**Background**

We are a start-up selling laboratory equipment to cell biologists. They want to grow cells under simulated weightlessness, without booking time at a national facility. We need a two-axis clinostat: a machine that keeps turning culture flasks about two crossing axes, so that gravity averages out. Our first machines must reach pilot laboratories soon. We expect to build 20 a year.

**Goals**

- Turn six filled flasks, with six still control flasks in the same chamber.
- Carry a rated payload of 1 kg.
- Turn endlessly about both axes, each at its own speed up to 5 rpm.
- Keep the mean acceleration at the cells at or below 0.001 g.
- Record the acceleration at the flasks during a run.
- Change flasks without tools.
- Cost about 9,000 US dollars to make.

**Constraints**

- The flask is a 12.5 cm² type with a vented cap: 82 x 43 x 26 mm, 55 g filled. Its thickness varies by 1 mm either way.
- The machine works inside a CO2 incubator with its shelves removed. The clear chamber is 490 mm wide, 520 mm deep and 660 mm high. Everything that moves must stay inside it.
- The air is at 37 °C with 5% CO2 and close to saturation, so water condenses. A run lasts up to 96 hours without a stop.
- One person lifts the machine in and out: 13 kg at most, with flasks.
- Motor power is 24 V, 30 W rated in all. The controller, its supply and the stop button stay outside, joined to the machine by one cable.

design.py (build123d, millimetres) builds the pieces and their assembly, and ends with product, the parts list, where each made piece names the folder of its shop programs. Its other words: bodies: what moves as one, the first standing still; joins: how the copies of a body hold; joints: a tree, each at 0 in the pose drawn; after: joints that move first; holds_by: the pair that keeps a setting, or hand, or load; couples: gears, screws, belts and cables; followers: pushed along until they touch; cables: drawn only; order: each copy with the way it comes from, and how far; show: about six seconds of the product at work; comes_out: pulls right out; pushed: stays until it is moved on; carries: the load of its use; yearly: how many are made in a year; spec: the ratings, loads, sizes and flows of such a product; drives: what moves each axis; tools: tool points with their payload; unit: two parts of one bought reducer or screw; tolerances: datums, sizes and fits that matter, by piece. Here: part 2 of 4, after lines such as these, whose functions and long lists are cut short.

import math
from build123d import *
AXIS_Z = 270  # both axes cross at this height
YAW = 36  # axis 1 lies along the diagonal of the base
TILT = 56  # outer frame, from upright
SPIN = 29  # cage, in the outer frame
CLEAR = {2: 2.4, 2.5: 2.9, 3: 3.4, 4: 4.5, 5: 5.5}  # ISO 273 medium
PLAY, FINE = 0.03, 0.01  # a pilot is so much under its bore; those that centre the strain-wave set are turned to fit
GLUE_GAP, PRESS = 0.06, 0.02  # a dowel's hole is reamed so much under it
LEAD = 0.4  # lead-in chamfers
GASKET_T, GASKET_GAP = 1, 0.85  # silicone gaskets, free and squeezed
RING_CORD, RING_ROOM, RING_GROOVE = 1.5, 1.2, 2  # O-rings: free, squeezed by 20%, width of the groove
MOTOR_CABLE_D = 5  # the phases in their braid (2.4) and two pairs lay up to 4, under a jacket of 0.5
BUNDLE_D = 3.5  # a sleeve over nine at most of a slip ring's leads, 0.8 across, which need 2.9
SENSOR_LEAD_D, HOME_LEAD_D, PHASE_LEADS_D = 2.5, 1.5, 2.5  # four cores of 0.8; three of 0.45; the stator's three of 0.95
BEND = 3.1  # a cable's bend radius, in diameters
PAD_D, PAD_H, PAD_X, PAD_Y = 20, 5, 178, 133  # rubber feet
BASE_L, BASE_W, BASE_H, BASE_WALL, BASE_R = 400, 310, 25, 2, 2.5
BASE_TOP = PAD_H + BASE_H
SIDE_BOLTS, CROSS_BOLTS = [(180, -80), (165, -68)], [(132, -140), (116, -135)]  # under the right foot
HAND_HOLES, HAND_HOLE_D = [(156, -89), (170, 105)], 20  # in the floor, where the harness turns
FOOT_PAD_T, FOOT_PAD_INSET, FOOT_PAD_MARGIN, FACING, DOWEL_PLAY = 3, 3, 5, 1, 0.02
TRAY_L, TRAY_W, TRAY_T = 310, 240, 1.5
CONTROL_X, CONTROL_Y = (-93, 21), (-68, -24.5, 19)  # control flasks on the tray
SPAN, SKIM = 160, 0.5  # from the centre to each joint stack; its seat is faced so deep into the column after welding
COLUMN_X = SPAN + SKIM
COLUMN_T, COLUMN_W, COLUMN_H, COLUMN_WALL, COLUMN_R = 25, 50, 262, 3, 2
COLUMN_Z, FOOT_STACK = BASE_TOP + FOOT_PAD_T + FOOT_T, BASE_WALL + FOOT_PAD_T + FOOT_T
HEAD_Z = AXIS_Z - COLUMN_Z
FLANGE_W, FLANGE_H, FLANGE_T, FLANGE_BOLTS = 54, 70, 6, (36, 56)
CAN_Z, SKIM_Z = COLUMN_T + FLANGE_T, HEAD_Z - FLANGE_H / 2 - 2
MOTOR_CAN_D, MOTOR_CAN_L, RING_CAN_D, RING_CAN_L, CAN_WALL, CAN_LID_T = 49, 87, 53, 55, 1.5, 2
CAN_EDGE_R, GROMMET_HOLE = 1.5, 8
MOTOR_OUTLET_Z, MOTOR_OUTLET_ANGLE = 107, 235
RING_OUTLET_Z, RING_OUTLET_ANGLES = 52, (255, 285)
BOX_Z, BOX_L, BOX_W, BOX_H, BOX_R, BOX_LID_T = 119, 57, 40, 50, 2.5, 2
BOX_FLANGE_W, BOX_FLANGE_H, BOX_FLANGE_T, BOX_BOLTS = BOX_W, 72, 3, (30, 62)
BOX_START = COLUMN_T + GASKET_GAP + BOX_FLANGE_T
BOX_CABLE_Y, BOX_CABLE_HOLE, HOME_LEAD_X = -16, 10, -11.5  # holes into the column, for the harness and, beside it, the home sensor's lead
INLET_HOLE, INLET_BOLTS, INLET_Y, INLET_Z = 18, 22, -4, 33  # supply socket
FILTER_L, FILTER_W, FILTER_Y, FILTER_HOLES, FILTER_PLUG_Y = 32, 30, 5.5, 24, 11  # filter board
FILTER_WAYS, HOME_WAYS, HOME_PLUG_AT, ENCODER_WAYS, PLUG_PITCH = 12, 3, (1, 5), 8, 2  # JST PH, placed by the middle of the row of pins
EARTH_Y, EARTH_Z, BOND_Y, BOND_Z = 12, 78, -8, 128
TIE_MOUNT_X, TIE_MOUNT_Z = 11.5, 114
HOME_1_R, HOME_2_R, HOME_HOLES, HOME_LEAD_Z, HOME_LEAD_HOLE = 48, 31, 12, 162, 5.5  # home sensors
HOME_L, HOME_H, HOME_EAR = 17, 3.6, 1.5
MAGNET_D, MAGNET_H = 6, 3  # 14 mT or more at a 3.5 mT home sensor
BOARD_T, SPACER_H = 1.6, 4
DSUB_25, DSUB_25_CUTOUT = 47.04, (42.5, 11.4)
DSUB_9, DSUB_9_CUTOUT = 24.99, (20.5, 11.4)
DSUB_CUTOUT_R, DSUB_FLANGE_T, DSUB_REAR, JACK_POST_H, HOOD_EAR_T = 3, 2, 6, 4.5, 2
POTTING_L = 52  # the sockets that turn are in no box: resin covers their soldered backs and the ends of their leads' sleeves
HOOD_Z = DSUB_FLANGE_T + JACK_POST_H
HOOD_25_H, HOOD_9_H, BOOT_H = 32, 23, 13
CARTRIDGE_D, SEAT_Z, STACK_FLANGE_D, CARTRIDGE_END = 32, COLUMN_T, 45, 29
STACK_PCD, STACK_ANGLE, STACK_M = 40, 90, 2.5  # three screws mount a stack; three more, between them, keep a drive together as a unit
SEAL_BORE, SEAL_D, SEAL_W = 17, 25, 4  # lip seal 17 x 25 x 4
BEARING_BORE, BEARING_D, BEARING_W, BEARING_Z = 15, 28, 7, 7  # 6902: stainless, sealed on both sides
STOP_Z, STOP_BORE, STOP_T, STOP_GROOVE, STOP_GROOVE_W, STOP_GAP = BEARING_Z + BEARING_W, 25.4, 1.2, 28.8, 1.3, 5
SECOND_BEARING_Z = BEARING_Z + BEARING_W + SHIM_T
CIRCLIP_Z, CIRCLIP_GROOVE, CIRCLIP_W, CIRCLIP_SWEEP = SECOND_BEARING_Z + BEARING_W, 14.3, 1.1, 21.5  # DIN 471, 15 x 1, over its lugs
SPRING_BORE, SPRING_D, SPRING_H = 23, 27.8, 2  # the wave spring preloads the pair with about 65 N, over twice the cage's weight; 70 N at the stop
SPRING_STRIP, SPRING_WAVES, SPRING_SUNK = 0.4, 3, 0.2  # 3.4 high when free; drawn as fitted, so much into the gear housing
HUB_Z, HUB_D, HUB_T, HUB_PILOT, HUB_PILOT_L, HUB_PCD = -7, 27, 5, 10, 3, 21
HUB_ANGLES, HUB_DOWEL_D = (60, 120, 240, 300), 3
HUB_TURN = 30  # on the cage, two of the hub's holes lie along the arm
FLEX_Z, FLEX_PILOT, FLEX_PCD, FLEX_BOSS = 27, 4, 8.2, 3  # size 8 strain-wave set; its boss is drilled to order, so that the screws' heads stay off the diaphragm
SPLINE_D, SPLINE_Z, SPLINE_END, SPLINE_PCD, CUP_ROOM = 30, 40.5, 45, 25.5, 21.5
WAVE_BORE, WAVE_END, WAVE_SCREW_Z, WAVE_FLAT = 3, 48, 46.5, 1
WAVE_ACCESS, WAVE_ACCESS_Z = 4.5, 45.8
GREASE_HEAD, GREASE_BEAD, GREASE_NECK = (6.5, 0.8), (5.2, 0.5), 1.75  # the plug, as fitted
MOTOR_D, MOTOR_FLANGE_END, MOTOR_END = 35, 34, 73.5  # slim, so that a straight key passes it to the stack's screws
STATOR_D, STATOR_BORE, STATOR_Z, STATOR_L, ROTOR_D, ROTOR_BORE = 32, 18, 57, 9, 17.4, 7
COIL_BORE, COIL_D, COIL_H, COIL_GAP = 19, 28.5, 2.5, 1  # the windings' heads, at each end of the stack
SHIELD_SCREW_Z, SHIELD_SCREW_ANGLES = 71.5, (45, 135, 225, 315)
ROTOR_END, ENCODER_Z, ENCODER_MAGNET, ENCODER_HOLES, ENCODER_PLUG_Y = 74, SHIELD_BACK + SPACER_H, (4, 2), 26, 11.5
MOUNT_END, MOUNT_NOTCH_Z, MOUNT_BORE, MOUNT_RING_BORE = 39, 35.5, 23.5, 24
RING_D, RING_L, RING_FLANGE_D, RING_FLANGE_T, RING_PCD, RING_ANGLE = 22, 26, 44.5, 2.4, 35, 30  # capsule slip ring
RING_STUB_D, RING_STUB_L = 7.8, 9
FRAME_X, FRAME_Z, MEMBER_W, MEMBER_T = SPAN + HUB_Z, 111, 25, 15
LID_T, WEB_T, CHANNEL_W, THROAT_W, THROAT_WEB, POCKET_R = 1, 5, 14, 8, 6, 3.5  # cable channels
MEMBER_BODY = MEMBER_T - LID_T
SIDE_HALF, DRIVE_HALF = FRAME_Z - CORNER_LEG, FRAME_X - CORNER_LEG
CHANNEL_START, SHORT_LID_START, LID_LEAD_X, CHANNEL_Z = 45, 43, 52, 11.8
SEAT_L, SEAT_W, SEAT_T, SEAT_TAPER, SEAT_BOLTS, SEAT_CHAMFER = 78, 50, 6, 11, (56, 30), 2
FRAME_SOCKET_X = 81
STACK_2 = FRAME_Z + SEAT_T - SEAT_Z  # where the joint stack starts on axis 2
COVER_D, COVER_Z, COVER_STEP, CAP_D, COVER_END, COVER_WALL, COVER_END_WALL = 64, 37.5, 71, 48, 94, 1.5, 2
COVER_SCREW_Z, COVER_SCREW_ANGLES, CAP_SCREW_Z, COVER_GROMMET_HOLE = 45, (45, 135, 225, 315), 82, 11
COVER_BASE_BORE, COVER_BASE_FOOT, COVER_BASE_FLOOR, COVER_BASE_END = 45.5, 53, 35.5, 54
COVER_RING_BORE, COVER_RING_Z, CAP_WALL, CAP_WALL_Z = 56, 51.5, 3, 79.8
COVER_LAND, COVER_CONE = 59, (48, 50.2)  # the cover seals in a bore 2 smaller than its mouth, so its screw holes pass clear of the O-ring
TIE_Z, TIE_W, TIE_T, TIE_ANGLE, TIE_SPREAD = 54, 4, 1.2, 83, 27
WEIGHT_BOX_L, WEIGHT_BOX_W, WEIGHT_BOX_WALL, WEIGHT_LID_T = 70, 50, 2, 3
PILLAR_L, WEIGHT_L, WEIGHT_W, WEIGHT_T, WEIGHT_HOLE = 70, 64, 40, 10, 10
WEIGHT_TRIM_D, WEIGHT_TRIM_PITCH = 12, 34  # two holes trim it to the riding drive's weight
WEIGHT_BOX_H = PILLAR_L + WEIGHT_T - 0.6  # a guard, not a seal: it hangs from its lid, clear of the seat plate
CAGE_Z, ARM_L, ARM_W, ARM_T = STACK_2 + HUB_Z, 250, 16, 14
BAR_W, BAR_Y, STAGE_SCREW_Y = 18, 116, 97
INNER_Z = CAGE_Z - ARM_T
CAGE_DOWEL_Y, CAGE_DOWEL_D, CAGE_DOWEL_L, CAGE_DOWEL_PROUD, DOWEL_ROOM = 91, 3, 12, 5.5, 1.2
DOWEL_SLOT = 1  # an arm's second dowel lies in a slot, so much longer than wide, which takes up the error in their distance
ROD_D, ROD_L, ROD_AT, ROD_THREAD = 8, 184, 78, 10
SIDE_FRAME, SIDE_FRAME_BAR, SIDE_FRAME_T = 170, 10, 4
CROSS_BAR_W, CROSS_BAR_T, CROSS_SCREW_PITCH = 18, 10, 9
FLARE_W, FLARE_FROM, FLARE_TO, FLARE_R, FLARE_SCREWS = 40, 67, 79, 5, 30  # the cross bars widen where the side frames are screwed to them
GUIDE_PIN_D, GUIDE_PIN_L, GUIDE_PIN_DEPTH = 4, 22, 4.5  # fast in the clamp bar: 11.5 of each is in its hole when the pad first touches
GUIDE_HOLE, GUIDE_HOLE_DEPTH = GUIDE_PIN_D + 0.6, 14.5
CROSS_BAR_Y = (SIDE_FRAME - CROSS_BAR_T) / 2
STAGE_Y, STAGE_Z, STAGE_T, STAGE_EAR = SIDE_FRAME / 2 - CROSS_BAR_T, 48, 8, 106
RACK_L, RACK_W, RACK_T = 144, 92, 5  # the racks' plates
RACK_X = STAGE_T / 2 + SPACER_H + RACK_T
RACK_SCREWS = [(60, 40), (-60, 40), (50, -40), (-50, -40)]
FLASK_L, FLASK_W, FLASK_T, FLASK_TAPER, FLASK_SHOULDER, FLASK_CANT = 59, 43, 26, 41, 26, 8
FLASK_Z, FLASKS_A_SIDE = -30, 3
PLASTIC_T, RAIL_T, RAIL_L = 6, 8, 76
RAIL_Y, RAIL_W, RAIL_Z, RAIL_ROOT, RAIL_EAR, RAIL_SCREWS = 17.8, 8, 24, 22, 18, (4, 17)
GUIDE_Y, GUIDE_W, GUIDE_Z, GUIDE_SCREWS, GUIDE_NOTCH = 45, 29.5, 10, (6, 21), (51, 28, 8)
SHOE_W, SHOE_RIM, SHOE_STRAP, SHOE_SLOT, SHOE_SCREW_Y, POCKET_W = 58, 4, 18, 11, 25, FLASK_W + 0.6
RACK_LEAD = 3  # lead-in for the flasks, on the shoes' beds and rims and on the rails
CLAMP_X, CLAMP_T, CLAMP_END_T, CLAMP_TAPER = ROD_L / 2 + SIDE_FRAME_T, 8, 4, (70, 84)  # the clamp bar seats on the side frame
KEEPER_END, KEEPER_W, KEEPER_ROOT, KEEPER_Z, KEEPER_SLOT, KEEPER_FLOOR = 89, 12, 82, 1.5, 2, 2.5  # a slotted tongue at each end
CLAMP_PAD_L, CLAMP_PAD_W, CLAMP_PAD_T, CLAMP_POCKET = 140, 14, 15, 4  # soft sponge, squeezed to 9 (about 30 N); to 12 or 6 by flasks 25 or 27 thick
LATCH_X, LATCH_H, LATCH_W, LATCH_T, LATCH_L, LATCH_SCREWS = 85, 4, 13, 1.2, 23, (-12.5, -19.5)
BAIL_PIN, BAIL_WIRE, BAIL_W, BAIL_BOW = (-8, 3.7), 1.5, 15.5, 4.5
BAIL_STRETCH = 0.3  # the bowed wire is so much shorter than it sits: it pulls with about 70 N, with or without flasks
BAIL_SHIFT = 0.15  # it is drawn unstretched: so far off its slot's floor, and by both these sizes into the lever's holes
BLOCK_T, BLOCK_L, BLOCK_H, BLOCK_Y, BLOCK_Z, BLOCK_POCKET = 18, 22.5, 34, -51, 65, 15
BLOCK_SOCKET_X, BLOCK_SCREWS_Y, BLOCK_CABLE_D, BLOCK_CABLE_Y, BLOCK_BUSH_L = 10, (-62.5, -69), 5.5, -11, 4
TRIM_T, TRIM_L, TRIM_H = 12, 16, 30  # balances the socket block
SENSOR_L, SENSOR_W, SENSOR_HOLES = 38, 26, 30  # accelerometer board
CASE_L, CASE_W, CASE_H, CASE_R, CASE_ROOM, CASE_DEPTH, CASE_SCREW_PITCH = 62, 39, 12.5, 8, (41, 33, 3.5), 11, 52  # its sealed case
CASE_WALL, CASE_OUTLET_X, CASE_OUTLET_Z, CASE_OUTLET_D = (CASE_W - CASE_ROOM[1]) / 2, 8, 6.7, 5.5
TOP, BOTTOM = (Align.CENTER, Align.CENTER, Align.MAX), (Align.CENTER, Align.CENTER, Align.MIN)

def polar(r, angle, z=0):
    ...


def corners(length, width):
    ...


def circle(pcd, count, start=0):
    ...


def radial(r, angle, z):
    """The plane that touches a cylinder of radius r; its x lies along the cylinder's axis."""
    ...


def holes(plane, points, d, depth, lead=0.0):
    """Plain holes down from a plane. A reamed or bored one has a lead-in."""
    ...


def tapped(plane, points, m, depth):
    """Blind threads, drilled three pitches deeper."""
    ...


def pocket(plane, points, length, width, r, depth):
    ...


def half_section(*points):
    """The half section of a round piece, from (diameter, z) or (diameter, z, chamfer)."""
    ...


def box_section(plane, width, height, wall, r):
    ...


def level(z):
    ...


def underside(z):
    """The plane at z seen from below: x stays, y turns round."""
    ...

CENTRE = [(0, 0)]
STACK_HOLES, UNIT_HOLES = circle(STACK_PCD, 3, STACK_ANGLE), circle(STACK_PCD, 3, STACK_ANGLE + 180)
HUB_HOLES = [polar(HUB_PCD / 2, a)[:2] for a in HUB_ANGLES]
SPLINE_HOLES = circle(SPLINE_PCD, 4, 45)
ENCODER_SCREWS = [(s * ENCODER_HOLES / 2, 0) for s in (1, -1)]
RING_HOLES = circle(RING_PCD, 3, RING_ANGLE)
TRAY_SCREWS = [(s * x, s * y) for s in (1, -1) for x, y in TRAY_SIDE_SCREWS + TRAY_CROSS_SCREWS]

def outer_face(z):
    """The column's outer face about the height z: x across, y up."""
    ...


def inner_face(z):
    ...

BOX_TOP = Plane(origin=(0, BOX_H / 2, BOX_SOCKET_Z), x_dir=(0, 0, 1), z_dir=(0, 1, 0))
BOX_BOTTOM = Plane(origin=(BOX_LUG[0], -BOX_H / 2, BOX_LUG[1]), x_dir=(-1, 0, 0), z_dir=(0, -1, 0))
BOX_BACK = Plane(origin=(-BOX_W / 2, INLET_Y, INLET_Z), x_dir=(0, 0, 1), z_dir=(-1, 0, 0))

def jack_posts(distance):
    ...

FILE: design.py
def make_drive_cover():
    bore, neck, top = COVER_D - 2 * COVER_WALL, CAP_D - 2 * COVER_WALL, CAP_D - 2 * CAP_WALL
    with BuildPart() as cover:
        revolve(half_section((bore, COVER_Z, 0.5), (COVER_D, COVER_Z, 0.3), (COVER_D, COVER_STEP, 0.8), (CAP_D, COVER_STEP), (CAP_D, COVER_END, 0.8),
                             (COVER_GROMMET_HOLE, COVER_END), (COVER_GROMMET_HOLE, COVER_END - COVER_END_WALL), (top, COVER_END - COVER_END_WALL), (top, CAP_WALL_Z),
                             (neck, CAP_WALL_Z), (neck, COVER_STEP - COVER_END_WALL), (COVER_LAND, COVER_STEP - COVER_END_WALL),
                             (COVER_LAND, COVER_CONE[1]), (bore, COVER_CONE[0])), Axis.Z)
        for angle in COVER_SCREW_ANGLES:
            holes(radial(COVER_D / 2, angle, COVER_SCREW_Z), CENTRE, CLEAR[3], 2 * COVER_WALL)
        holes(radial(CAP_D / 2, 0, CAP_SCREW_Z), CENTRE, 3, 2 * CAP_WALL)  # its screw closes a leak-test port
    return cover.part


PILLARS = corners(*SEAT_BOLTS)[:2]


def make_weight_box():
    with BuildPart() as tube:
        extrude(box_section(Plane.XY, WEIGHT_BOX_L, WEIGHT_BOX_W, WEIGHT_BOX_WALL, WEIGHT_BOX_WALL), WEIGHT_BOX_H)
    return tube.part


def make_weight_lid():
    with BuildPart() as lid:
        with BuildSketch():
            RectangleRounded(WEIGHT_BOX_L, WEIGHT_BOX_W, WEIGHT_BOX_WALL)
        extrude(amount=WEIGHT_LID_T)
        holes(level(WEIGHT_LID_T), CENTRE, GROMMET_HOLE, WEIGHT_LID_T)
        holes(level(WEIGHT_LID_T), PILLARS, CLEAR[4], WEIGHT_LID_T)
    return lid.part


def make_counterweight():
    with BuildPart() as weight:
        with BuildSketch():
            RectangleRounded(WEIGHT_L, WEIGHT_W, 2)
        extrude(amount=WEIGHT_T)
        holes(level(WEIGHT_T), CENTRE, WEIGHT_HOLE, WEIGHT_T)  # takes a cable bush and the lip of the lid's grommet
        holes(level(WEIGHT_T), PILLARS, CLEAR[4], WEIGHT_T)
        holes(level(WEIGHT_T), jack_posts(WEIGHT_TRIM_PITCH), WEIGHT_TRIM_D, WEIGHT_T)
    return weight.part


# ---- Cage
def arm_side(z):
    """The arm's side toward +x, about the height z: x along the arm."""
    return Plane(origin=(ARM_W / 2, 0, z), x_dir=(0, 1, 0), z_dir=(1, 0, 0))


def both_ends(y):
    return [(0, y), (0, -y)]


def make_cage_arm():
    top, side = level(0), arm_side(-ARM_T / 2)
    with BuildPart() as arm:
        Box(ARM_W, ARM_L, ARM_T, align=TOP)
        holes(top, CENTRE, HUB_PILOT, ARM_T, LEAD)
        holes(top, both_ends(HUB_PCD / 2), CLEAR[3], ARM_T)
        holes(underside(-ARM_T), both_ends(HUB_PCD / 2), 6, 3)
        holes(top, [polar(HUB_PCD / 2, 90 + HUB_TURN)[:2]], HUB_DOWEL_D + 0.05, 5)
        holes(underside(-ARM_T), [(0, CAGE_DOWEL_Y)], CAGE_DOWEL_D + DOWEL_PLAY, CAGE_DOWEL_PROUD + DOWEL_ROOM, 0.3)
        with BuildSketch(level(-ARM_T)), Locations((0, CAGE_DOWEL_Y)):
            SlotCenterToCenter(DOWEL_SLOT, CAGE_DOWEL_D + DOWEL_PLAY, rotation=90)
        extrude(amount=CAGE_DOWEL_PROUD + DOWEL_ROOM, mode=Mode.SUBTRACT)
        chamfer(arm.edges(Select.LAST).group_by(Axis.Z)[0], 0.3)
        for y, m, head in ((BAR_Y, 5, 9.5), (STAGE_SCREW_Y, 4, 7.5)):
            holes(top, both_ends(y), CLEAR[m], ARM_T)
            holes(top, both_ends(y), head, m)
        holes(top, both_ends(ROD_AT), 3, ARM_T / 2)
        holes(top, [(0, HOME_2_R)], MAGNET_D + 0.1, MAGNET_H)
        holes(side, [(ROD_AT, 0), (-ROD_AT, 0)], ROD_D + 0.1, ARM_W)
        holes(side, [(y, 0) for y in BLOCK_SCREWS_Y], 3, ARM_W)
    return arm.part


def make_cage_bar():
    with BuildPart() as bar:
        Box(ARM_W, BAR_W, 2 * INNER_Z)
        for end in (level(INNER_Z), underside(-INNER_Z)):
            tapped(end, CENTRE, 5, 13)
    return bar.part


def make_tie_rod():
    with BuildPart() as rod:
        revolve(half_section((0, -ROD_L / 2), (ROD_D, -ROD_L / 2, LEAD), (ROD_D, ROD_L / 2, LEAD), (0, ROD_L / 2)), Axis.Z)
        for end in (level(ROD_L / 2), underside(-ROD_L / 2)):
            tapped(end, CENTRE, 4, ROD_THREAD)
    return rod.part


GUIDE_PINS = [(CROSS_BAR_Y, 0), (-CROSS_BAR_Y, 0)]
FLARE_HOLES = corners(2 * CROSS_BAR_Y, FLARE_SCREWS)


def make_side_frame():
    with BuildPart() as frame:
        with BuildSketch():
            RectangleRounded(SIDE_FRAME, SIDE_FRAME, 2)
            RectangleRounded(SIDE_FRAME - 2 * SIDE_FRAME_BAR, SIDE_FRAME - 2 * SIDE_FRAME_BAR, 8, mode=Mode.SUBTRACT)
        extrude(amount=SIDE_FRAME_T)
        holes(level(SIDE_FRAME_T), corners(2 * ROD_AT, 2 * ROD_AT), CLEAR[4], SIDE_FRAME_T)
        holes(level(SIDE_FRAME_T), GUIDE_PINS, GUIDE_HOLE, SIDE_FRAME_T)
        holes(level(SIDE_FRAME_T), FLARE_HOLES, CLEAR[3], SIDE_FRAME_T)
    return frame.part


CROSS_SCREWS = both_ends(CROSS_SCREW_PITCH / 2)


def make_stage():
    """Lies in the plane of the ring: x along the arms, y along axis 2."""
    quarter = [(STAGE_Y, STAGE_Z - 8), (STAGE_EAR, INNER_Z - 15), (STAGE_EAR, INNER_Z), (STAGE_SCREW_Y - 10, INNER_Z), (STAGE_Y - 12, STAGE_Z)]
    half = quarter + [(-x, y) for x, y in reversed(quarter)]
    with BuildPart() as stage:
        with BuildSketch():
            Polygon(*half, *[(-x, -y) for x, y in half], align=None)
            RectangleRounded(2 * STAGE_Y - 30, 2 * STAGE_Z - 30, 8, mode=Mode.SUBTRACT)
        extrude(amount=STAGE_T / 2, both=True)
        holes(level(STAGE_T / 2), [(x, s * y) for x, y in RACK_SCREWS for s in (1, -1)], 3, STAGE_T)
        for s in (1, -1):
            ears = Plane(origin=(0, s * INNER_Z, 0), x_dir=(1, 0, 0), z_dir=(0, s, 0))
            tapped(ears, jack_posts(2 * STAGE_SCREW_Y), 4, 11.5)
            holes(ears, jack_posts(2 * CAGE_DOWEL_Y), CAGE_DOWEL_D - PRESS, CAGE_DOWEL_L - CAGE_DOWEL_PROUD + DOWEL_ROOM, 0.3)
            tapped(Plane(origin=(s * STAGE_Y, 0, 0), x_dir=(0, 0, 1), z_dir=(s, 0, 0)), CROSS_SCREWS, 3, 8)
    return stage.part


LATCH_HOLES = [(s * (LATCH_X + x), 0) for s in (1, -1) for x in LATCH_SCREWS]


def make_cross_bar():
    """z = 0 is the outer face, which carries the latches."""
    half = [(FLARE_FROM, CROSS_BAR_W / 2), (FLARE_TO, FLARE_W / 2), (ROD_L / 2, FLARE_W / 2)]
    half += [(x, -y) for x, y in reversed(half)]
    with BuildPart() as bar:
        with BuildSketch() as outline:
            Polygon(*half, *[(-x, -y) for x, y in half], align=None)
            fillet([v for v in outline.vertices() if abs(v.X) < FLARE_TO + 1], FLARE_R)
        extrude(amount=CROSS_BAR_T, dir=(0, 0, -1))
        holes(level(0), CROSS_SCREWS, CLEAR[3], CROSS_BAR_T)
        tapped(level(0), LATCH_HOLES, 3, 6)
        for s in (1, -1):
            end = Plane(origin=(s * ROD_L / 2, 0, -CROSS_BAR_T / 2), x_dir=(0, 1, 0), z_dir=(s, 0, 0))
            holes(end, CENTRE, GUIDE_HOLE, GUIDE_HOLE_DEPTH)
            with Locations(end.offset(-GUIDE_HOLE_DEPTH)):
                Cone(0, GUIDE_HOLE / 2, 0.3 * GUIDE_HOLE, align=TOP, mode=Mode.SUBTRACT)  # the drill's point
            tapped(end, jack_posts(FLARE_SCREWS), 3, 9)
    return bar.part


SHOE_SCREW_Z = FLASK_Z - PLASTIC_T / 2 + 1
PLASTIC_SCREWS = ([(s * (RAIL_Y + y), RAIL_Z) for s in (1, -1) for y in RAIL_SCREWS] + [(s * (GUIDE_Y + y), GUIDE_Z) for s in (1, -1) for y in GUIDE_SCREWS]
                  + [(s * SHOE_SCREW_Y, SHOE_SCREW_Z) for s in (1, -1)])
SENSOR_SCREWS, CASE_SCREWS = jack_posts(SENSOR_HOLES), jack_posts(CASE_SCREW_PITCH)


def make_rack_plate():
    """z = 0 is the face that the flasks lie on."""
    with BuildPart() as plate:
        with BuildSketch():
            RectangleRounded(RACK_L, RACK_W, 3)
            with GridLocations(RACK_L - 42, 0, 2, 1), Locations((0, -14)):
                RectangleRounded(28, 32, 4, mode=Mode.SUBTRACT)
        extrude(amount=-RACK_T)
        holes(level(0), RACK_SCREWS + PLASTIC_SCREWS + CASE_SCREWS, CLEAR[3], RACK_T)
        holes(level(0), SENSOR_SCREWS, 3, RACK_T)
    return plate.part


CASE_OUTLET = Plane(origin=(CASE_OUTLET_X, CASE_W / 2, CASE_OUTLET_Z), x_dir=(1, 0, 0), z_dir=(0, 1, 0))


def make_sensor_case():
    """Stands on its gasket at z = 0, over the accelerometer board."""
    with BuildPart() as case:
        with BuildSketch():
            RectangleRounded(CASE_L, CASE_W, CASE_R)
        extrude(amount=CASE_H)
        pocket(underside(0), CENTRE, *CASE_ROOM, CASE_DEPTH)
        tapped(underside(0), CASE_SCREWS, 3, 7.5)
        holes(CASE_OUTLET, CENTRE, CASE_OUTLET_D, CASE_WALL)
    return case.part


def make_sensor_gasket():
    with BuildPart() as gasket:
        with BuildSketch():
            RectangleRounded(CASE_L, CASE_W, CASE_R)
            RectangleRounded(*CASE_ROOM, mode=Mode.SUBTRACT)
        extrude(amount=GASKET_T)
        holes(level(GASKET_T), CASE_SCREWS, CLEAR[3], GASKET_T)
    return gasket.part


ROOT = Plane(origin=(0, 0, 0), x_dir=(0, 1, 0), z_dir=(-1, 0, 0))  # where rails, guides and shoes meet the rack plate


def make_shoulder_rail():
    """Lies over the flasks' shoulders."""
    with BuildPart() as rail:
        with BuildSketch() as outline:
            Polygon((0, 0), (RAIL_L - 2 * RACK_LEAD, 0), (RAIL_L, RACK_LEAD), (RAIL_L, RAIL_EAR), (RAIL_L - 7, RAIL_EAR), (RAIL_L - 7, RAIL_W), (12, RAIL_W),
                    (12, RAIL_ROOT), (0, RAIL_ROOT), align=None)
            fillet([v for v in outline.vertices() if v.X > 1], 1.5)
        extrude(amount=RAIL_T / 2, both=True)
        tapped(ROOT, [(y, 0) for y in RAIL_SCREWS], 3, 8)
    return rail.part


def make_side_guide():
    """Fences the flasks off from the side."""
    with BuildPart() as guide:
        with BuildSketch():
            Rectangle(RAIL_L, GUIDE_W, align=Align.MIN)
            with Locations((GUIDE_NOTCH[0], GUIDE_W)):
                RectangleRounded(GUIDE_NOTCH[1], 2 * GUIDE_NOTCH[2], 1.5, mode=Mode.SUBTRACT)
        extrude(amount=PLASTIC_T / 2, both=True)
        tapped(ROOT, [(y, 0) for y in GUIDE_SCREWS], 3, 8)
    return guide.part


def make_flask_shoe():
    """The flasks stand on z = 0, between two rims. Bed and rims open out toward the end where they come in."""
    side = [(0, POCKET_W / 2), (RAIL_L - 3 * RACK_LEAD, POCKET_W / 2), (RAIL_L, POCKET_W / 2 + 1.5 * RACK_LEAD)]
    with BuildPart() as shoe:
        with BuildSketch(Plane.XZ):
            Polygon((0, -PLASTIC_T), (RAIL_L, -PLASTIC_T), (RAIL_L, -RACK_LEAD), (RAIL_L - RACK_LEAD - SHOE_RIM, SHOE_RIM), (0, SHOE_RIM), align=None)
        extrude(amount=SHOE_W / 2, both=True)
        with BuildSketch():
            Polygon(*[(x, -y) for x, y in side], *reversed(side), align=None)
        extrude(amount=SHOE_RIM, mode=Mode.SUBTRACT)
        pocket(level(0), [(RAIL_L / 2 - RACK_LEAD, s * (SHOE_STRAP + SHOE_SLOT) / 2) for s in (1, -1)], RAIL_L - 16, SHOE_SLOT, 3.5, PLASTIC_T)
        tapped(ROOT, [(s * SHOE_SCREW_Y, FLASK_Z - SHOE_SCREW_Z) for s in (1, -1)], 3, 8)
    return shoe.part


KEEPER_X = SIDE_FRAME / 2 + KEEPER_Z


def make_clamp_bar():
    """z = 0 seats on the side frame. The latches' bails lie in the slots of its tongues."""
    half = [(KEEPER_END, 0), (KEEPER_END, CLAMP_END_T), (CLAMP_TAPER[1], CLAMP_END_T), (CLAMP_TAPER[0], CLAMP_T)]
    with BuildPart() as bar:
        with BuildSketch(Plane.XZ):
            Polygon(*half, *[(-x, z) for x, z in reversed(half)], align=None)
        extrude(amount=CROSS_BAR_W / 2, both=True)
        pocket(level(CLAMP_T), corners(2 * KEEPER_ROOT + 20, KEEPER_W + 20), 20, 20, 2.8, CLAMP_T)
        with Locations(level(KEEPER_FLOOR)), Locations(*jack_posts(2 * KEEPER_X)):
            Box(KEEPER_SLOT, CROSS_BAR_W, CLAMP_T, align=BOTTOM, mode=Mode.SUBTRACT)
        pocket(underside(0), CENTRE, CLAMP_PAD_L + 0.4, CLAMP_PAD_W + 0.4, POCKET_R, CLAMP_POCKET)
        holes(underside(0), GUIDE_PINS, GUIDE_PIN_D - PRESS, CLAMP_T, 0.3)
    return bar.part


def make_clamp_pad():
    with BuildPart() as pad:
        with BuildSketch():
            RectangleRounded(CLAMP_PAD_L, CLAMP_PAD_W, POCKET_R)
        extrude(amount=CLAMP_PAD_T)
    return pad.part


BLOCK_FACE = Plane(origin=(BLOCK_SOCKET_X, 0, 0), x_dir=(0, 0, 1), z_dir=(0, 1, 0))
BLOCK_SCREW_Z = CAGE_Z - ARM_T / 2


def make_socket_block():
    """Holds the cage's 9-way socket on its face y = 0."""
    with BuildPart() as block:
        Box(BLOCK_T, BLOCK_L, BLOCK_H, align=(Align.MIN, Align.MAX, Align.CENTER))
        pocket(BLOCK_FACE, CENTRE, *DSUB_9_CUTOUT, DSUB_CUTOUT_R, BLOCK_POCKET)
        tapped(BLOCK_FACE, jack_posts(DSUB_9), 3, 5)
        holes(Plane.YZ.offset(BLOCK_T), [(y - BLOCK_Y, BLOCK_SCREW_Z - BLOCK_Z) for y in BLOCK_SCREWS_Y], CLEAR[3], BLOCK_T)
        holes(ROOT, [(BLOCK_CABLE_Y, 0)], BLOCK_CABLE_D, BLOCK_SOCKET_X)
    return block.part


TRIM_Y = sum(BLOCK_SCREWS_Y) / 2


def make_trim_weight():
    with BuildPart() as weight:
        with Locations((0, 0, ARM_T / 2 - 1)):
            Box(TRIM_T, TRIM_L, TRIM_H, align=(Align.MAX, Align.CENTER, Align.MAX))
        holes(Plane.YZ, [(y - TRIM_Y, 0) for y in BLOCK_SCREWS_Y], CLEAR[3], TRIM_T)
    return weight.part


# ---- Bought parts
HEADS = {"ISO4762": {2: (3.8, 2, 1.5), 2.5: (4.5, 2.5, 2), 3: (5.5, 3, 2.5), 4: (7, 4, 3), 5: (8.5, 5, 4)},
         "ISO7380": {2.5: (4.7, 1.4, 1.5), 3: (5.7, 1.65, 2), 4: (7.6, 2.2, 2.5)}}  # across, high, key


def hex_socket(z, key, depth):
    with BuildSketch(level(z)) as socket:
        RegularPolygon(key / 2, 6, major_radius=False)
    extrude(socket.sketch, -depth, mode=Mode.SUBTRACT)


def make_screw(standard, m, length):
    d, high, key = HEADS[standard][m]
    head = [(d, high, m / 10)] if standard == "ISO4762" else [(d, 0.15 * high), (0.85 * d, 0.55 * high), (0.5 * d, high)]
    with BuildPart() as screw:
        revolve(half_section((0, -length), (m, -length, 0.12 * m), (m, 0), (d, 0), *head, (0, high)), Axis.Z)
        hex_socket(high, key, 0.55 * high)
    return screw.part


def make_set_screw(m, length):
    with BuildPart() as screw:
        revolve(half_section((0, -length), (m, -length, 0.12 * m), (m, 0), (0, 0)), Axis.Z)
        hex_socket(0, m / 2, 1.2)
    return screw.part


def make_round(*section):
    with BuildPart() as piece:
        revolve(half_section(*section), Axis.Z)
    return piece.part


def make_ring(bore, d, length, edge=0.0):
    inner, outer = ((edge,) if edge and bore else ()), ((edge,) if edge else ())
    return make_round((bore, 0, *inner), (d, 0, *outer), (d, length, *outer), (bore, length, *inner))


def make_lip_seal():
    return make_round((SEAL_BORE + 1, 0), (SEAL_D, 0), (SEAL_D, SEAL_W, 0.3), (SEAL_D - 2, SEAL_W), (SEAL_D - 2, 1.2), (SEAL_BORE + 2.5, 1.2),
                      (SEAL_BORE + 2.5, SEAL_W - 0.4), (SEAL_BORE + 0.6, SEAL_W - 0.4), (SEAL_BORE - 0.2, SEAL_W - 1.2), (SEAL_BORE + 1, 1.2))


def make_bearing_outer():
    """With its two seals, which lie a little under the ring's faces."""
    bore, rim, sunk = 19.7, 24.5, 0.3
    return make_round((bore, sunk), (rim, sunk), (rim, 0), (BEARING_D, 0, 0.3), (BEARING_D, BEARING_W, 0.3), (rim, BEARING_W), (rim, BEARING_W - sunk), (bore, BEARING_W - sunk))


def make_wave_spring():
    rise, steps = SPRING_H + SPRING_SUNK - SPRING_STRIP, 4 * SPRING_WAVES
    with BuildPart() as spring:
        for angle in [180 * k / steps for k in range(steps + 1)]:
            middle = polar((SPRING_BORE + SPRING_D) / 4, angle, SPRING_STRIP / 2 + rise * math.sin(math.radians(SPRING_WAVES * angle / 2)) ** 2)
            with BuildSketch(Plane(origin=middle, x_dir=polar(1, angle), z_dir=polar(1, angle + 90))):
                Rectangle((SPRING_D - SPRING_BORE) / 2, SPRING_STRIP)
        loft(ruled=True)
        mirror(about=Plane.XZ)
    return spring.part


def make_circlip():
    lug = (CIRCLIP_SWEEP - CIRCLIP_GROOVE) / 2
    with BuildPart() as clip:
        add(make_ring(CIRCLIP_GROOVE, 18.7, 1))
        with PolarLocations((CIRCLIP_SWEEP - lug) / 2 + 0.01, 2, -16, 32, endpoint=True):
            Cylinder(lug / 2, 1, align=BOTTOM)
            Cylinder(0.85, 1, align=BOTTOM, mode=Mode.SUBTRACT)
        Box(CIRCLIP_SWEEP, 2, 2, align=(Align.MIN, Align.CENTER, Align.MIN), mode=Mode.SUBTRACT)
    return clip.part


def make_stop_ring():
    with BuildPart() as ring:
        add(make_ring(STOP_BORE, STOP_GROOVE, STOP_T))
        Box(STOP_GROOVE, STOP_GAP, STOP_T, align=(Align.MIN, Align.CENTER, Align.MIN), mode=Mode.SUBTRACT)
    return ring.part


def make_grease_plug():
    (head, high), (bead, deep), neck = GREASE_HEAD, GREASE_BEAD, GREASE_NECK
    return make_round((0, -neck - deep), (bead, -neck - deep, 0.3), (bead, -neck), (WAVE_ACCESS, -neck), (WAVE_ACCESS, 0), (head, 0), (head, high, 0.3), (0, high))


def make_o_ring(bore):
    with BuildPart() as ring:
        Torus((bore + RING_CORD) / 2, RING_CORD / 2)
    return ring.part


def make_flexspline():
    boss = FLEX_Z + FLEX_BOSS
    with BuildPart() as cup:
        revolve(half_section((FLEX_PILOT, FLEX_Z, 0.3), (12.3, FLEX_Z), (12.3, boss - 0.5), (20.4, boss - 0.5), (20.4, SPLINE_END - 0.2),
                             (19.7, SPLINE_END - 0.2), (19.7, boss), (FLEX_PILOT, boss)), Axis.Z)
        holes(level(boss), circle(FLEX_PCD, 6), 2.2, FLEX_BOSS)
    return cup.part


def make_circular_spline():
    with BuildPart() as ring:
        revolve(half_section((20.6, SPLINE_Z), (SPLINE_D - FINE, SPLINE_Z, 0.3), (SPLINE_D - FINE, SPLINE_END, 0.3), (20.6, SPLINE_END)), Axis.Z)
        holes(level(SPLINE_END), SPLINE_HOLES, 2.2, SPLINE_END - SPLINE_Z)
    return ring.part


WAVE_HUB_D = 9  # the hub drives the cam through an Oldham coupling, so the cam centres itself

def make_wave_generator():
    with BuildPart() as cam:
        revolve(half_section((WAVE_BORE, SPLINE_Z + 0.5), (19.6, SPLINE_Z + 0.5, 0.3), (19.6, SPLINE_END - 0.2), (WAVE_HUB_D, SPLINE_END - 0.2),
                             (WAVE_HUB_D, WAVE_END), (WAVE_BORE, WAVE_END, 0.3)), Axis.Z)
        holes(radial(WAVE_HUB_D / 2, 0, WAVE_SCREW_Z), CENTRE, 2, WAVE_HUB_D / 2)
    return cam.part


def make_stator():
    with BuildPart() as stator:
        add(make_ring(STATOR_BORE, STATOR_D - GLUE_GAP, STATOR_L, 0.3))
        with PolarLocations(STATOR_BORE / 2, 9), Locations((0, 0, STATOR_L / 2)):
            Box(7, 1, STATOR_L, mode=Mode.SUBTRACT)
        with Locations((0, 0, -COIL_H), (0, 0, STATOR_L)):
            add(make_ring(COIL_BORE, COIL_D, COIL_H))
    return stator.part


def make_slip_ring_body():
    with BuildPart() as body:
        revolve(half_section((RING_STUB_D + 0.2, 0), (RING_FLANGE_D, 0), (RING_FLANGE_D, RING_FLANGE_T), (RING_D, RING_FLANGE_T), (RING_D, RING_L, 0.8),
                             (0, RING_L), (0, RING_L - 3), (RING_STUB_D + 0.2, RING_L - 3)), Axis.Z)
        holes(level(RING_FLANGE_T), RING_HOLES, CLEAR[3], RING_FLANGE_T)
    return body.part


def make_slip_ring_rotor():
    return make_round((0, -RING_STUB_L), (RING_STUB_D, -RING_STUB_L, LEAD), (RING_STUB_D, RING_L - 3.2), (0, RING_L - 3.2))


def make_dsub_socket(distance, cutout):
    with BuildPart() as socket:
        with BuildSketch():
            RectangleRounded(distance + 8, 15, 1.5)
        extrude(amount=DSUB_FLANGE_T)
        with BuildSketch(level(-DSUB_REAR)):
            RectangleRounded(cutout[0] - 3.5, 8.4, 2.5)
        extrude(amount=DSUB_REAR + HOOD_Z + 2)
        holes(level(DSUB_FLANGE_T), jack_posts(distance), 3.1, DSUB_FLANGE_T)
    return socket.part


def make_dsub_plug(distance, cutout, height):
    """A metal hood with its cable clamp; z = 0 lies on the jack posts."""
    body, neck = distance - 6.5, min(16, distance - 13)
    wing = min(6, (body - neck) / 2)
    with BuildPart() as hood:
        with BuildSketch():
            RectangleRounded(distance + 8, 15, 1.5)
        extrude(amount=HOOD_EAR_T)
        with BuildSketch(Plane.XZ):
            shoulder = height / 2 - 1
            side = [(body / 2, 0), (body / 2, shoulder - 2), (body / 2 - 2, shoulder), (neck / 2 + 2, shoulder), (neck / 2, shoulder + 3), (neck / 2, height)]
            Polygon(*side, *[(-x, z) for x, z in reversed(side)], align=None)
        extrude(amount=6.5, both=True)
        with Locations((0, 0, height - 3.5)):
            Box(neck + 2 * wing, 4, 6)
            with Locations(*jack_posts(neck + wing)):
                Cylinder(0.4 * wing, 11, rotation=(90, 0, 0))
        pocket(underside(0), CENTRE, cutout[0] - 3.3, 8.6, 2.5, 2.1)
        holes(level(HOOD_EAR_T), jack_posts(distance), 3.2, HOOD_EAR_T)
        holes(level(height), CENTRE, 9, 6)
    return hood.part


# The last corners of the leads that end on a potted socket: two in a drive member, one in the socket block
GAP_X = (STAGE_T + SPACER_H) / 2
SOCKET_LEAD = [(FRAME_SOCKET_X + 16, 0, -CHANNEL_Z), (FRAME_SOCKET_X + 10, 0, -DSUB_REAR)]
HOME_LEAD = [(HOME_2_R + HOME_L / 2, 0, -MEMBER_T - 1.2), (LID_LEAD_X - 4, 0, -MEMBER_T - 1.2), (LID_LEAD_X + 2, 0, -10), (FRAME_SOCKET_X - 17, 0, -10),
             (FRAME_SOCKET_X - 13, 0, -DSUB_REAR)]
BLOCK_LEAD = [(-ARM_W / 2 - GAP_X, BLOCK_CABLE_Y, 0), (BLOCK_SOCKET_X - 2, BLOCK_CABLE_Y, 0), (BLOCK_SOCKET_X + 2, -DSUB_REAR, 0)]


def embed_lead(d, bends):
    """The room that a lead takes in the resin, on into the socket's back."""
    *first, before, end = [Vector(p) for p in bends]
    with BuildLine() as lead:
        FilletPolyline(*first, before, end + (end - before).normalized() * d, radius=BEND * d)
    with BuildSketch(Plane(origin=lead.wire() @ 0, z_dir=lead.wire() % 0)) as section:
        Circle(d / 2)
    sweep(section.sketch, lead.wire(), mode=Mode.SUBTRACT)


def make_frame_potting(home_lead):
    """Poured into a drive member's channel between two dams; it fills the cut-out round the socket too."""
    with BuildPart() as resin:
        with BuildSketch(), Locations((FRAME_SOCKET_X, 0)):
            RectangleRounded(*DSUB_25_CUTOUT, DSUB_CUTOUT_R)
        extrude(amount=-WEB_T)
        with Locations((FRAME_SOCKET_X, 0, -WEB_T)):
            Box(POTTING_L, CHANNEL_W, MEMBER_BODY - WEB_T, align=TOP)
        with Locations((FRAME_SOCKET_X, 0)):
            add(make_dsub_socket(DSUB_25, DSUB_25_CUTOUT), mode=Mode.SUBTRACT)
        embed_lead(BUNDLE_D, [(DRIVE_HALF, 0, -CHANNEL_Z), *SOCKET_LEAD])
        if home_lead:
            embed_lead(HOME_LEAD_D, HOME_LEAD)
    return resin.part


def make_block_potting():
    """Injected beside the lead until the pocket is full; the bush is then pushed home."""
    with BuildPart() as resin:
        with BuildSketch(BLOCK_FACE):
            RectangleRounded(*DSUB_9_CUTOUT, DSUB_CUTOUT_R)
        extrude(amount=-BLOCK_POCKET)
        with Locations(Plane.YZ.offset(BLOCK_BUSH_L)), Locations((BLOCK_CABLE_Y, 0)):
            Cylinder(BLOCK_CABLE_D / 2, BLOCK_SOCKET_X - BLOCK_BUSH_L, align=BOTTOM)
        with Locations(BLOCK_FACE):
            add(make_dsub_socket(DSUB_9, DSUB_9_CUTOUT), mode=Mode.SUBTRACT)
        embed_lead(SENSOR_LEAD_D, BLOCK_LEAD)
    return resin.part


def hex_post(across, length, m, stud, depth):
    with BuildPart() as post:
        with BuildSketch():
            RegularPolygon(across / 2, 6, major_radius=False)
        extrude(amount=length)
        Cylinder(m / 2, stud, align=TOP)
        holes(level(length), CENTRE, m, depth)
    return post.part


def make_board_plug(ways):
    """JST PH, entered from the top; its pins lie along x."""
    row = (ways - 1) * PLUG_PITCH
    with BuildPart() as plug:
        with Locations((0, -0.55, 0)):
            Box(row + 3.9, 4.5, 6, align=BOTTOM)
            Box(row + 2.6, 4, 8, align=BOTTOM)
        with Locations((0, 1.7, 6)):
            Box(row / 2, 0.6, 4, align=TOP)
    return plug.part


SIDE_PLUG_H, SIDE_PLUG_MOUTH = 4.8, 8.2


def make_encoder_plug():
    """JST PH, entered from the side, at -y."""
    row = (ENCODER_WAYS - 1) * PLUG_PITCH
    with BuildPart() as plug:
        with Locations((0, 1.35, 0)):
            Box(row + 3.9, 7.6, SIDE_PLUG_H, align=(Align.CENTER, Align.MAX, Align.MIN))
        with Locations((0, 0, SIDE_PLUG_H / 2)):
            Box(row + 2.6, SIDE_PLUG_MOUTH, 4, align=(Align.CENTER, Align.MAX, Align.CENTER))
    return plug.part


def make_inlet_socket():
    with BuildPart() as socket:
        with BuildSketch():
            RectangleRounded(INLET_BOLTS + 7, INLET_BOLTS + 7, 3)
        extrude(amount=2)
        Cylinder(INLET_HOLE / 2 - 0.2, 8, align=TOP)
        Cylinder(10, 13, align=BOTTOM)
        holes(level(2), corners(INLET_BOLTS, INLET_BOLTS), CLEAR[3], 2)
    return socket.part


def make_inlet_plug():
    return make_round((20, 5), (25, 5, 0.8), (25, 20, 0.8), (19, 20), (19, 34), (15, 42), (11.2, 42), (11.2, 36), (0, 36), (0, 13), (20, 13))


def make_grommet(panel, bore, hole=GROMMET_HOLE, lip=1.8):
    """As fitted, stretched over its cable. A blanking grommet has no bore."""
    with BuildPart() as grommet:
        revolve(half_section((bore, -panel - 1), (hole + 2, -panel - 1), (hole + 2, -panel), (hole, -panel), (hole, 0), (hole + 3, 0), (hole + 3, lip, 0.4), (bore, lip)), Axis.Z)
    return grommet.part


def make_boot():
    return make_round((MOTOR_CABLE_D, -5), (9.1, -5), (9.1, 0), (12, 0), (12, 5), (11, 5.5), (11, BOOT_H - 3), (7, BOOT_H), (MOTOR_CABLE_D, BOOT_H))


def make_thumb_screw():
    with BuildPart() as knob:
        revolve(half_section((0, -5), (3, -5, 0.3), (3, 0), (6, 0), (6, 2), (13, 2), (13, 10, 0.8), (0, 10)), Axis.Z)
        with PolarLocations(6.8, 12), Locations((0, 0, 2)):
            Cylinder(0.9, 8, align=BOTTOM, mode=Mode.SUBTRACT)
    return knob.part


TIE_CABLE_R = (COVER_D + MOTOR_CABLE_D) / 2 + 0.3


def make_cable_tie():
    """Goes round the drive's cover and both legs of the cable's loop."""
    with BuildPart() as tie:
        for more, mode in ((TIE_T, Mode.ADD), (0, Mode.SUBTRACT)):
            big, small = COVER_D / 2 + more, MOTOR_CABLE_D / 2 + 0.2 + more
            angle = TIE_SPREAD + math.degrees(math.acos((big - small) / TIE_CABLE_R))
            leg = Vector(polar(TIE_CABLE_R, TIE_SPREAD))
            a, b, c = Vector(polar(big, angle)), leg + polar(small, angle), leg + (small, 0)
            with BuildSketch():
                with BuildLine():
                    RadiusArc((-big, 0), a, big)
                    Line(a, b)
                    RadiusArc(b, c, small)
                    Line(c, (c.X, 0))
                    mirror(about=Plane.XZ)
                make_face()
            extrude(amount=TIE_W / 2, both=True, mode=mode)
    return tie.part


def make_tie_mount():
    with BuildPart() as mount:
        with BuildSketch():
            RectangleRounded(14, 14, 1)
        extrude(amount=1.5)
        Box(4, 7, 6, align=BOTTOM)
        with Locations((0, 0, 3)):
            Cylinder(1.4, 4, rotation=(0, 90, 0), mode=Mode.SUBTRACT)
    return mount.part


LUG_T, LUG_L = 0.8, 13


def make_cable_lug():
    with BuildPart() as lug:
        Cylinder(3, LUG_T, align=BOTTOM)
        Box(LUG_L - 5, 3.6, LUG_T, align=(Align.MIN, Align.CENTER, Align.MIN))
        with Locations((LUG_L - 3, 0, 0)):
            Box(6, 3.6, 3.6, align=BOTTOM)
        holes(level(LUG_T), CENTRE, 3.2, LUG_T)
    return lug.part


def make_home_sensor():
    with BuildPart() as sensor:
        with BuildSketch():
            RectangleRounded(HOME_L, 8, 1)
        extrude(amount=HOME_H)
        holes(level(HOME_H), jack_posts(HOME_HOLES), 2.2, HOME_H)
        holes(level(HOME_H), jack_posts(HOME_HOLES), 4.2, HOME_H - HOME_EAR)
    return sensor.part


def make_latch_base():
    """The lever turns about y, at x = 0."""
    with BuildPart() as base:
        with Locations((3, 0, 0)):
            Box(LATCH_L + 3, LATCH_W, LATCH_T, align=(Align.MAX, Align.CENTER, Align.MIN))
        Box(4, LATCH_W - 2 * LATCH_T - 0.4, LATCH_H + 1.5, align=BOTTOM)
        with Locations((0, 0, LATCH_H)):
            Cylinder(1, LATCH_W, rotation=(90, 0, 0))
        holes(level(LATCH_T), [(x, 0) for x in LATCH_SCREWS], CLEAR[3], LATCH_T)
    return base.part


def make_latch_lever():
    """A channel whose cheeks lie on the base when it is shut; a finger lifts its tail."""
    nose = LATCH_H - LATCH_T - 0.2
    top = LATCH_H + nose
    with BuildPart() as lever:
        with BuildSketch(Plane.XZ):
            with BuildLine():
                Polyline((0, top), (-LATCH_L, top), (-LATCH_L, top - LATCH_T), (5 - LATCH_L, LATCH_T), (-5, LATCH_T), (0, LATCH_H - nose))
                ThreePointArc((0, LATCH_H - nose), (nose, LATCH_H), (0, top))
            make_face()
        extrude(amount=LATCH_W / 2, both=True)
        Box(2 * LATCH_L, LATCH_W - 2 * LATCH_T, top - LATCH_T, align=BOTTOM, mode=Mode.SUBTRACT)
        Box(8, LATCH_W - 2 * LATCH_T, top, align=BOTTOM, mode=Mode.SUBTRACT)
        side = Plane.XZ.offset(LATCH_W / 2)
        holes(side, [(0, LATCH_H)], 2.1, LATCH_W)
        holes(side, [BAIL_PIN], BAIL_WIRE + 0.1, LATCH_W)
    return lever.part


BAIL_END = (BAIL_PIN[0] + BAIL_STRETCH + BAIL_SHIFT, 0, BAIL_PIN[1])


def make_latch_bail():
    """A loop of spring wire with bowed sides; its ends turn in the lever's cheeks."""
    pin, tip = Vector(BAIL_END), Vector(CLAMP_X + KEEPER_FLOOR + BAIL_WIRE / 2 + BAIL_SHIFT - LATCH_X, 0, KEEPER_Z)
    across, bend = Vector(0, BAIL_W / 2, 0), Vector(0, 1.2, 0)
    bow = Edge.make_three_point_arc(pin + across, (pin + tip) / 2 + across + (0, 0, BAIL_BOW), tip + across)
    start, end = bow @ 0 + (bow % 0) * bend.Y, bow @ 1 - (bow % 1) * bend.Y
    with BuildPart() as bail:
        with BuildLine() as wire:
            Line(pin + (0, LATCH_W / 2 - 2, 0), pin + across - bend)
            TangentArc(pin + across - bend, start, tangent=bend)
            TangentArc(start, end, tangent=bow % 0)
            TangentArc(tip + across - bend, end, tangent=bend)
            Line(tip + across - bend, tip)
        with BuildSketch(Plane(origin=tip, z_dir=across)):
            Circle(BAIL_WIRE / 2)
        sweep(path=wire.wire())
        mirror(about=Plane.XZ)
    return bail.part


FLASK_NECK = Pos(FLASK_T / 2, 0, FLASK_L) * Rot(0, FLASK_CANT, 0)


def flask_body(wall):
    """The flask less a wall: it stands on z = 0, with its growth face on x = 0."""
    w, s = FLASK_W / 2 - wall, FLASK_SHOULDER / 2 - wall
    with BuildPart() as body:
        with BuildSketch(Plane.YZ.offset(wall)) as outline:
            Polygon((-w, wall), (w, wall), (w, FLASK_TAPER), (s, FLASK_L - wall), (-s, FLASK_L - wall), (-w, FLASK_TAPER), align=None)
            fillet(outline.vertices(), 3 - wall)
        extrude(amount=FLASK_T - 2 * wall)
        with Locations(FLASK_NECK * Pos(0, 0, -4)):
            Cylinder(9 - wall, 24, align=BOTTOM)
    return body.part


def make_flask():
    with BuildPart() as flask:
        add(flask_body(0))
        add(flask_body(1.2), mode=Mode.SUBTRACT)
    return flask.part


def make_medium():
    return flask_body(1.3)


def make_flask_cap():
    with BuildPart() as cap:
        revolve(half_section((18, 4), (22, 4), (21, 22, 0.8), (14, 22), (14, 21.4), (6, 21.4), (6, 22), (0, 22), (0, 20), (18, 20)), Axis.Z)
        with PolarLocations(11.1, 18), Locations((0, 0, 7)):
            Box(1.6, 0.9, 15, align=BOTTOM, mode=Mode.SUBTRACT)
    return cap.part


# ---- Places
STAND = Rot(0, 0, -YAW)
FRAME = STAND * Pos(0, 0, AXIS_Z) * Rot(TILT, 0, 0)
CAGE = FRAME * Rot(0, 0, SPIN)
TURN, FLIP, ROLL = Rot(0, 0, 180), Rot(180, 0, 0), Rot(0, 180, 0)
ALONG_X = Location(Plane.YZ)
HALVES = [Pos(0, 0, 0), TURN]

PEDESTALS = [STAND * half * Pos(COLUMN_X, 0, COLUMN_Z) for half in (TURN, Pos(0, 0, 0))]  # motor side, slip ring side
HEADS_1 = [p * Pos(-SKIM, 0, HEAD_Z) * ALONG_X for p in PEDESTALS]
BOXES = [p * Pos(0, 0, BOX_Z) * ALONG_X for p in PEDESTALS]
BOX_TUBES = [b * Pos(0, 0, BOX_START) for b in BOXES]
FILTERS = [b * Pos(0, FILTER_Y, COLUMN_T + SPACER_H) * half for b, half in zip(BOXES, HALVES)]
INLET = BOX_TUBES[0] * Location(BOX_BACK)
SIDES = [FRAME * half * Pos(SPAN, 0, 0) * ALONG_X for half in (TURN, Pos(0, 0, 0))]
SIDE_MEMBERS = [s * Pos(0, 0, HUB_Z) * Rot(0, 0, 90) for s in SIDES]
ENDS = [FRAME, FRAME * FLIP]  # drive end, counterweight end
DRIVE_MEMBERS = [e * Pos(0, 0, FRAME_Z) for e in ENDS]
SEATS_2 = [e * Pos(0, 0, STACK_2) for e in ENDS]
CORNERS = [e * half * Pos(FRAME_X, 0, FRAME_Z) for e in ENDS for half in HALVES]
SIDE_LIDS = [m * Location(underside(-MEMBER_BODY)) for m in SIDE_MEMBERS]
SHORT_LIDS = [m * half * Location(underside(-MEMBER_BODY)) for m in DRIVE_MEMBERS for half in HALVES]
ARMS = [CAGE * Pos(0, 0, CAGE_Z), CAGE * FLIP * Pos(0, 0, CAGE_Z)]
HUBS_2 = [a * Pos(0, 0, -HUB_Z) * Rot(0, 0, HUB_TURN) for a in ARMS]
DRIVES, OUTPUTS = [HEADS_1[0], SEATS_2[0]], [SIDES[0], HUBS_2[0]]  # axis 1, axis 2
IDLERS, HOLLOWS = [HEADS_1[1], SEATS_2[1]], [SIDES[1], HUBS_2[1]]
BEARINGS = [(k, z) for k in (0, 1) for z in (BEARING_Z, SECOND_BEARING_Z)] + [(k, SECOND_BEARING_Z) for k in (2, 3)]
RACKS = [CAGE, CAGE * ROLL]
RACK_PLATES = [r * Pos(RACK_X, 0, 0) * ALONG_X for r in RACKS]
SENSOR = RACK_PLATES[1] * Pos(0, 0, -RACK_T - SPACER_H) * FLIP
SENSOR_CASE = SENSOR * Pos(0, 0, GASKET_GAP - SPACER_H)
CROSS_BARS = [CAGE * half * Location(Plane.XZ.offset(SIDE_FRAME / 2)) for half in HALVES]
LATCHES = [bar * half * Pos(LATCH_X, 0, 0) for bar in CROSS_BARS for half in HALVES]
CLAMPS = [r * Pos(CLAMP_X, 0, 0) * ALONG_X for r in RACKS]
BLOCK = CAGE * Pos(ARM_W / 2, BLOCK_Y, BLOCK_Z)
TRIM = ARMS[1] * Pos(-ARM_W / 2, TRIM_Y, -ARM_T / 2)
SOCKETS_25 = [t * Location(BOX_TOP) for t in BOX_TUBES] + [m * Pos(FRAME_SOCKET_X, 0, 0) for m in DRIVE_MEMBERS]
SOCKET_9 = BLOCK * Location(BLOCK_FACE)
JACK_POSTS = [s * Pos(x, y) for s in SOCKETS_25 for x, y in jack_posts(DSUB_25)] + [SOCKET_9 * Pos(x, y) for x, y in jack_posts(DSUB_9)]
FLASKS = ([r * Pos(RACK_X + k * FLASK_T, 0, FLASK_Z) for r in RACKS for k in range(FLASKS_A_SIDE)]
          + [Location(Plane(origin=(x, y, PAD_H), x_dir=(0, 0, 1), z_dir=(1, 0, 0))) for x in CONTROL_X for y in CONTROL_Y])
HOME_SENSORS = [PEDESTALS[1] * Location(inner_face(HEAD_Z - HOME_1_R)) * Rot(0, 0, -90), DRIVE_MEMBERS[0] * Location(underside(-MEMBER_BODY)) * Pos(HOME_2_R, 0)]
LUGS = [PEDESTALS[0] * Location(outer_face(EARTH_Z)) * Pos(EARTH_Y, 0), PEDESTALS[1] * Location(inner_face(BOND_Z)) * Pos(-BOND_Y, 0),
        BOX_TUBES[1] * Location(BOX_BOTTOM)]
TIE_MOUNT = PEDESTALS[1] * Pos(TIE_MOUNT_X, -COLUMN_W / 2, TIE_MOUNT_Z) * Location(Plane.XZ) * Rot(0, 0, -50)
BOX_OUTLETS = [b * Pos(0, BOX_CABLE_Y, COLUMN_T) for b in BOXES]
HOME_OUTLETS = [PEDESTALS[1] * Location(inner_face(HOME_LEAD_Z)), BOXES[1] * Pos(HOME_LEAD_X, BOX_CABLE_Y, COLUMN_T)]
HAND_BLANKS, ACCESS_BLANKS = ([h * Pos(x, y, PAD_H) * FLIP for h in HALVES for x, y in points] for points in (HAND_HOLES, SIDE_BOLTS + CROSS_BOLTS))
CAN_OUTLETS = ([HEADS_1[0] * Location(radial(MOTOR_CAN_D / 2, MOTOR_OUTLET_ANGLE, MOTOR_OUTLET_Z))]
               + [HEADS_1[1] * Location(radial(RING_CAN_D / 2, a, RING_OUTLET_Z)) for a in RING_OUTLET_ANGLES])
COVER_SCREWS = [SEATS_2[0] * Location(radial(COVER_D / 2, a, COVER_SCREW_Z)) for a in COVER_SCREW_ANGLES]
THUMB_SCREW = COVER_SCREWS.pop(2)
CAP_SCREW = SEATS_2[0] * Location(radial(CAP_D / 2, 0, CAP_SCREW_Z))
WAVE_SCREWS = [d * Location(radial(WAVE_FLAT + 3, 0, WAVE_SCREW_Z)) for d in DRIVES]
GREASE_PLUGS = [d * Location(radial((MOTOR_D - PLAY) / 2, 0, WAVE_ACCESS_Z)) for d in DRIVES]
ENCODERS = [d * Pos(0, 0, ENCODER_Z) for d in DRIVES]
BOARD_PLUGS = [f * half * Pos(0, -FILTER_PLUG_Y, BOARD_T) for f in FILTERS for half in HALVES]
HOME_PLUG = FILTERS[1] * Pos(*HOME_PLUG_AT, BOARD_T)
WEIGHT_LID_Z = SEAT_Z + PILLAR_L + WEIGHT_T


def spots(places, points, z=0):
    return [place * Pos(x, y, z) for place in places for x, y in points]


def at_each(places, piece):
    return [place * piece for place in places]


def stacked(places, z, piece):
    return at_each(spots(places, CENTRE, z), piece)


# Screws by their job: standard, thread, length, places
SCREWS = {
    "Foot screw": ("ISO4762", 5, 12, [h * Pos(x, y, BASE_TOP - BASE_WALL) * FLIP for h in HALVES[::-1] for x, y in SIDE_BOLTS + CROSS_BOLTS]),
    "Tray screw": ("ISO4762", 2, 4, [Pos(x, y, PAD_H - TRAY_T) * FLIP for x, y in TRAY_SCREWS]),
    "Can screw": ("ISO4762", 4, 16, spots(HEADS_1, corners(*FLANGE_BOLTS), CAN_Z)),
    "Box screw": ("ISO4762", 3, 8, spots(BOXES, corners(*BOX_BOLTS), BOX_START)),
    "Board screw": ("ISO4762", 3, 10, spots(FILTERS, jack_posts(FILTER_HOLES), BOARD_T) + spots([SENSOR], SENSOR_SCREWS, BOARD_T)
                    + spots(ENCODERS, ENCODER_SCREWS, BOARD_T)),
    "Case screw": ("ISO4762", 3, 12, spots(RACK_PLATES[1:], CASE_SCREWS)),
    "Inlet screw": ("ISO7380", 3, 5, spots([INLET], corners(INLET_BOLTS, INLET_BOLTS), 2)),
    "Earth screw": ("ISO7380", 3, 4, spots(LUGS, CENTRE, LUG_T)),
    "Home screw": ("ISO4762", 2, 6, spots(HOME_SENSORS, jack_posts(HOME_HOLES), HOME_EAR)),
    "Head screw": ("ISO4762", STACK_M, 20, spots(DRIVES[:1], STACK_HOLES, MOTOR_FLANGE_END) + spots(IDLERS[:1], STACK_HOLES, MOUNT_NOTCH_Z)),
    "Cartridge screw": ("ISO4762", STACK_M, 16, spots(DRIVES[1:], STACK_HOLES, COVER_BASE_FLOOR) + spots(IDLERS[1:], STACK_HOLES, MOUNT_NOTCH_Z)),
    "Unit screw": ("ISO4762", STACK_M, 8, spots(DRIVES[:1], UNIT_HOLES, MOTOR_FLANGE_END)),
    "Long unit screw": ("ISO4762", STACK_M, 10, spots(DRIVES[1:], UNIT_HOLES, COVER_BASE_FLOOR)),
    "Flexspline screw": ("ISO4762", 2, 6, spots(OUTPUTS, circle(FLEX_PCD, 6), FLEX_Z + FLEX_BOSS)),
    "Spline screw": ("ISO4762", 2, 10, spots(DRIVES, SPLINE_HOLES, SPLINE_END)),
    "Shield screw": ("ISO4762", 2, 5, [d * Location(radial((MOTOR_D - PLAY) / 2, a, SHIELD_SCREW_Z)) for d in DRIVES for a in SHIELD_SCREW_ANGLES]),
    "Slip ring screw": ("ISO4762", 3, 8, spots(IDLERS, RING_HOLES, MOUNT_END + RING_FLANGE_T)),
    "Frame hub screw": ("ISO4762", 3, 10, [p * FLIP for p in spots(SIDES, HUB_HOLES, HUB_Z - WEB_T)]),
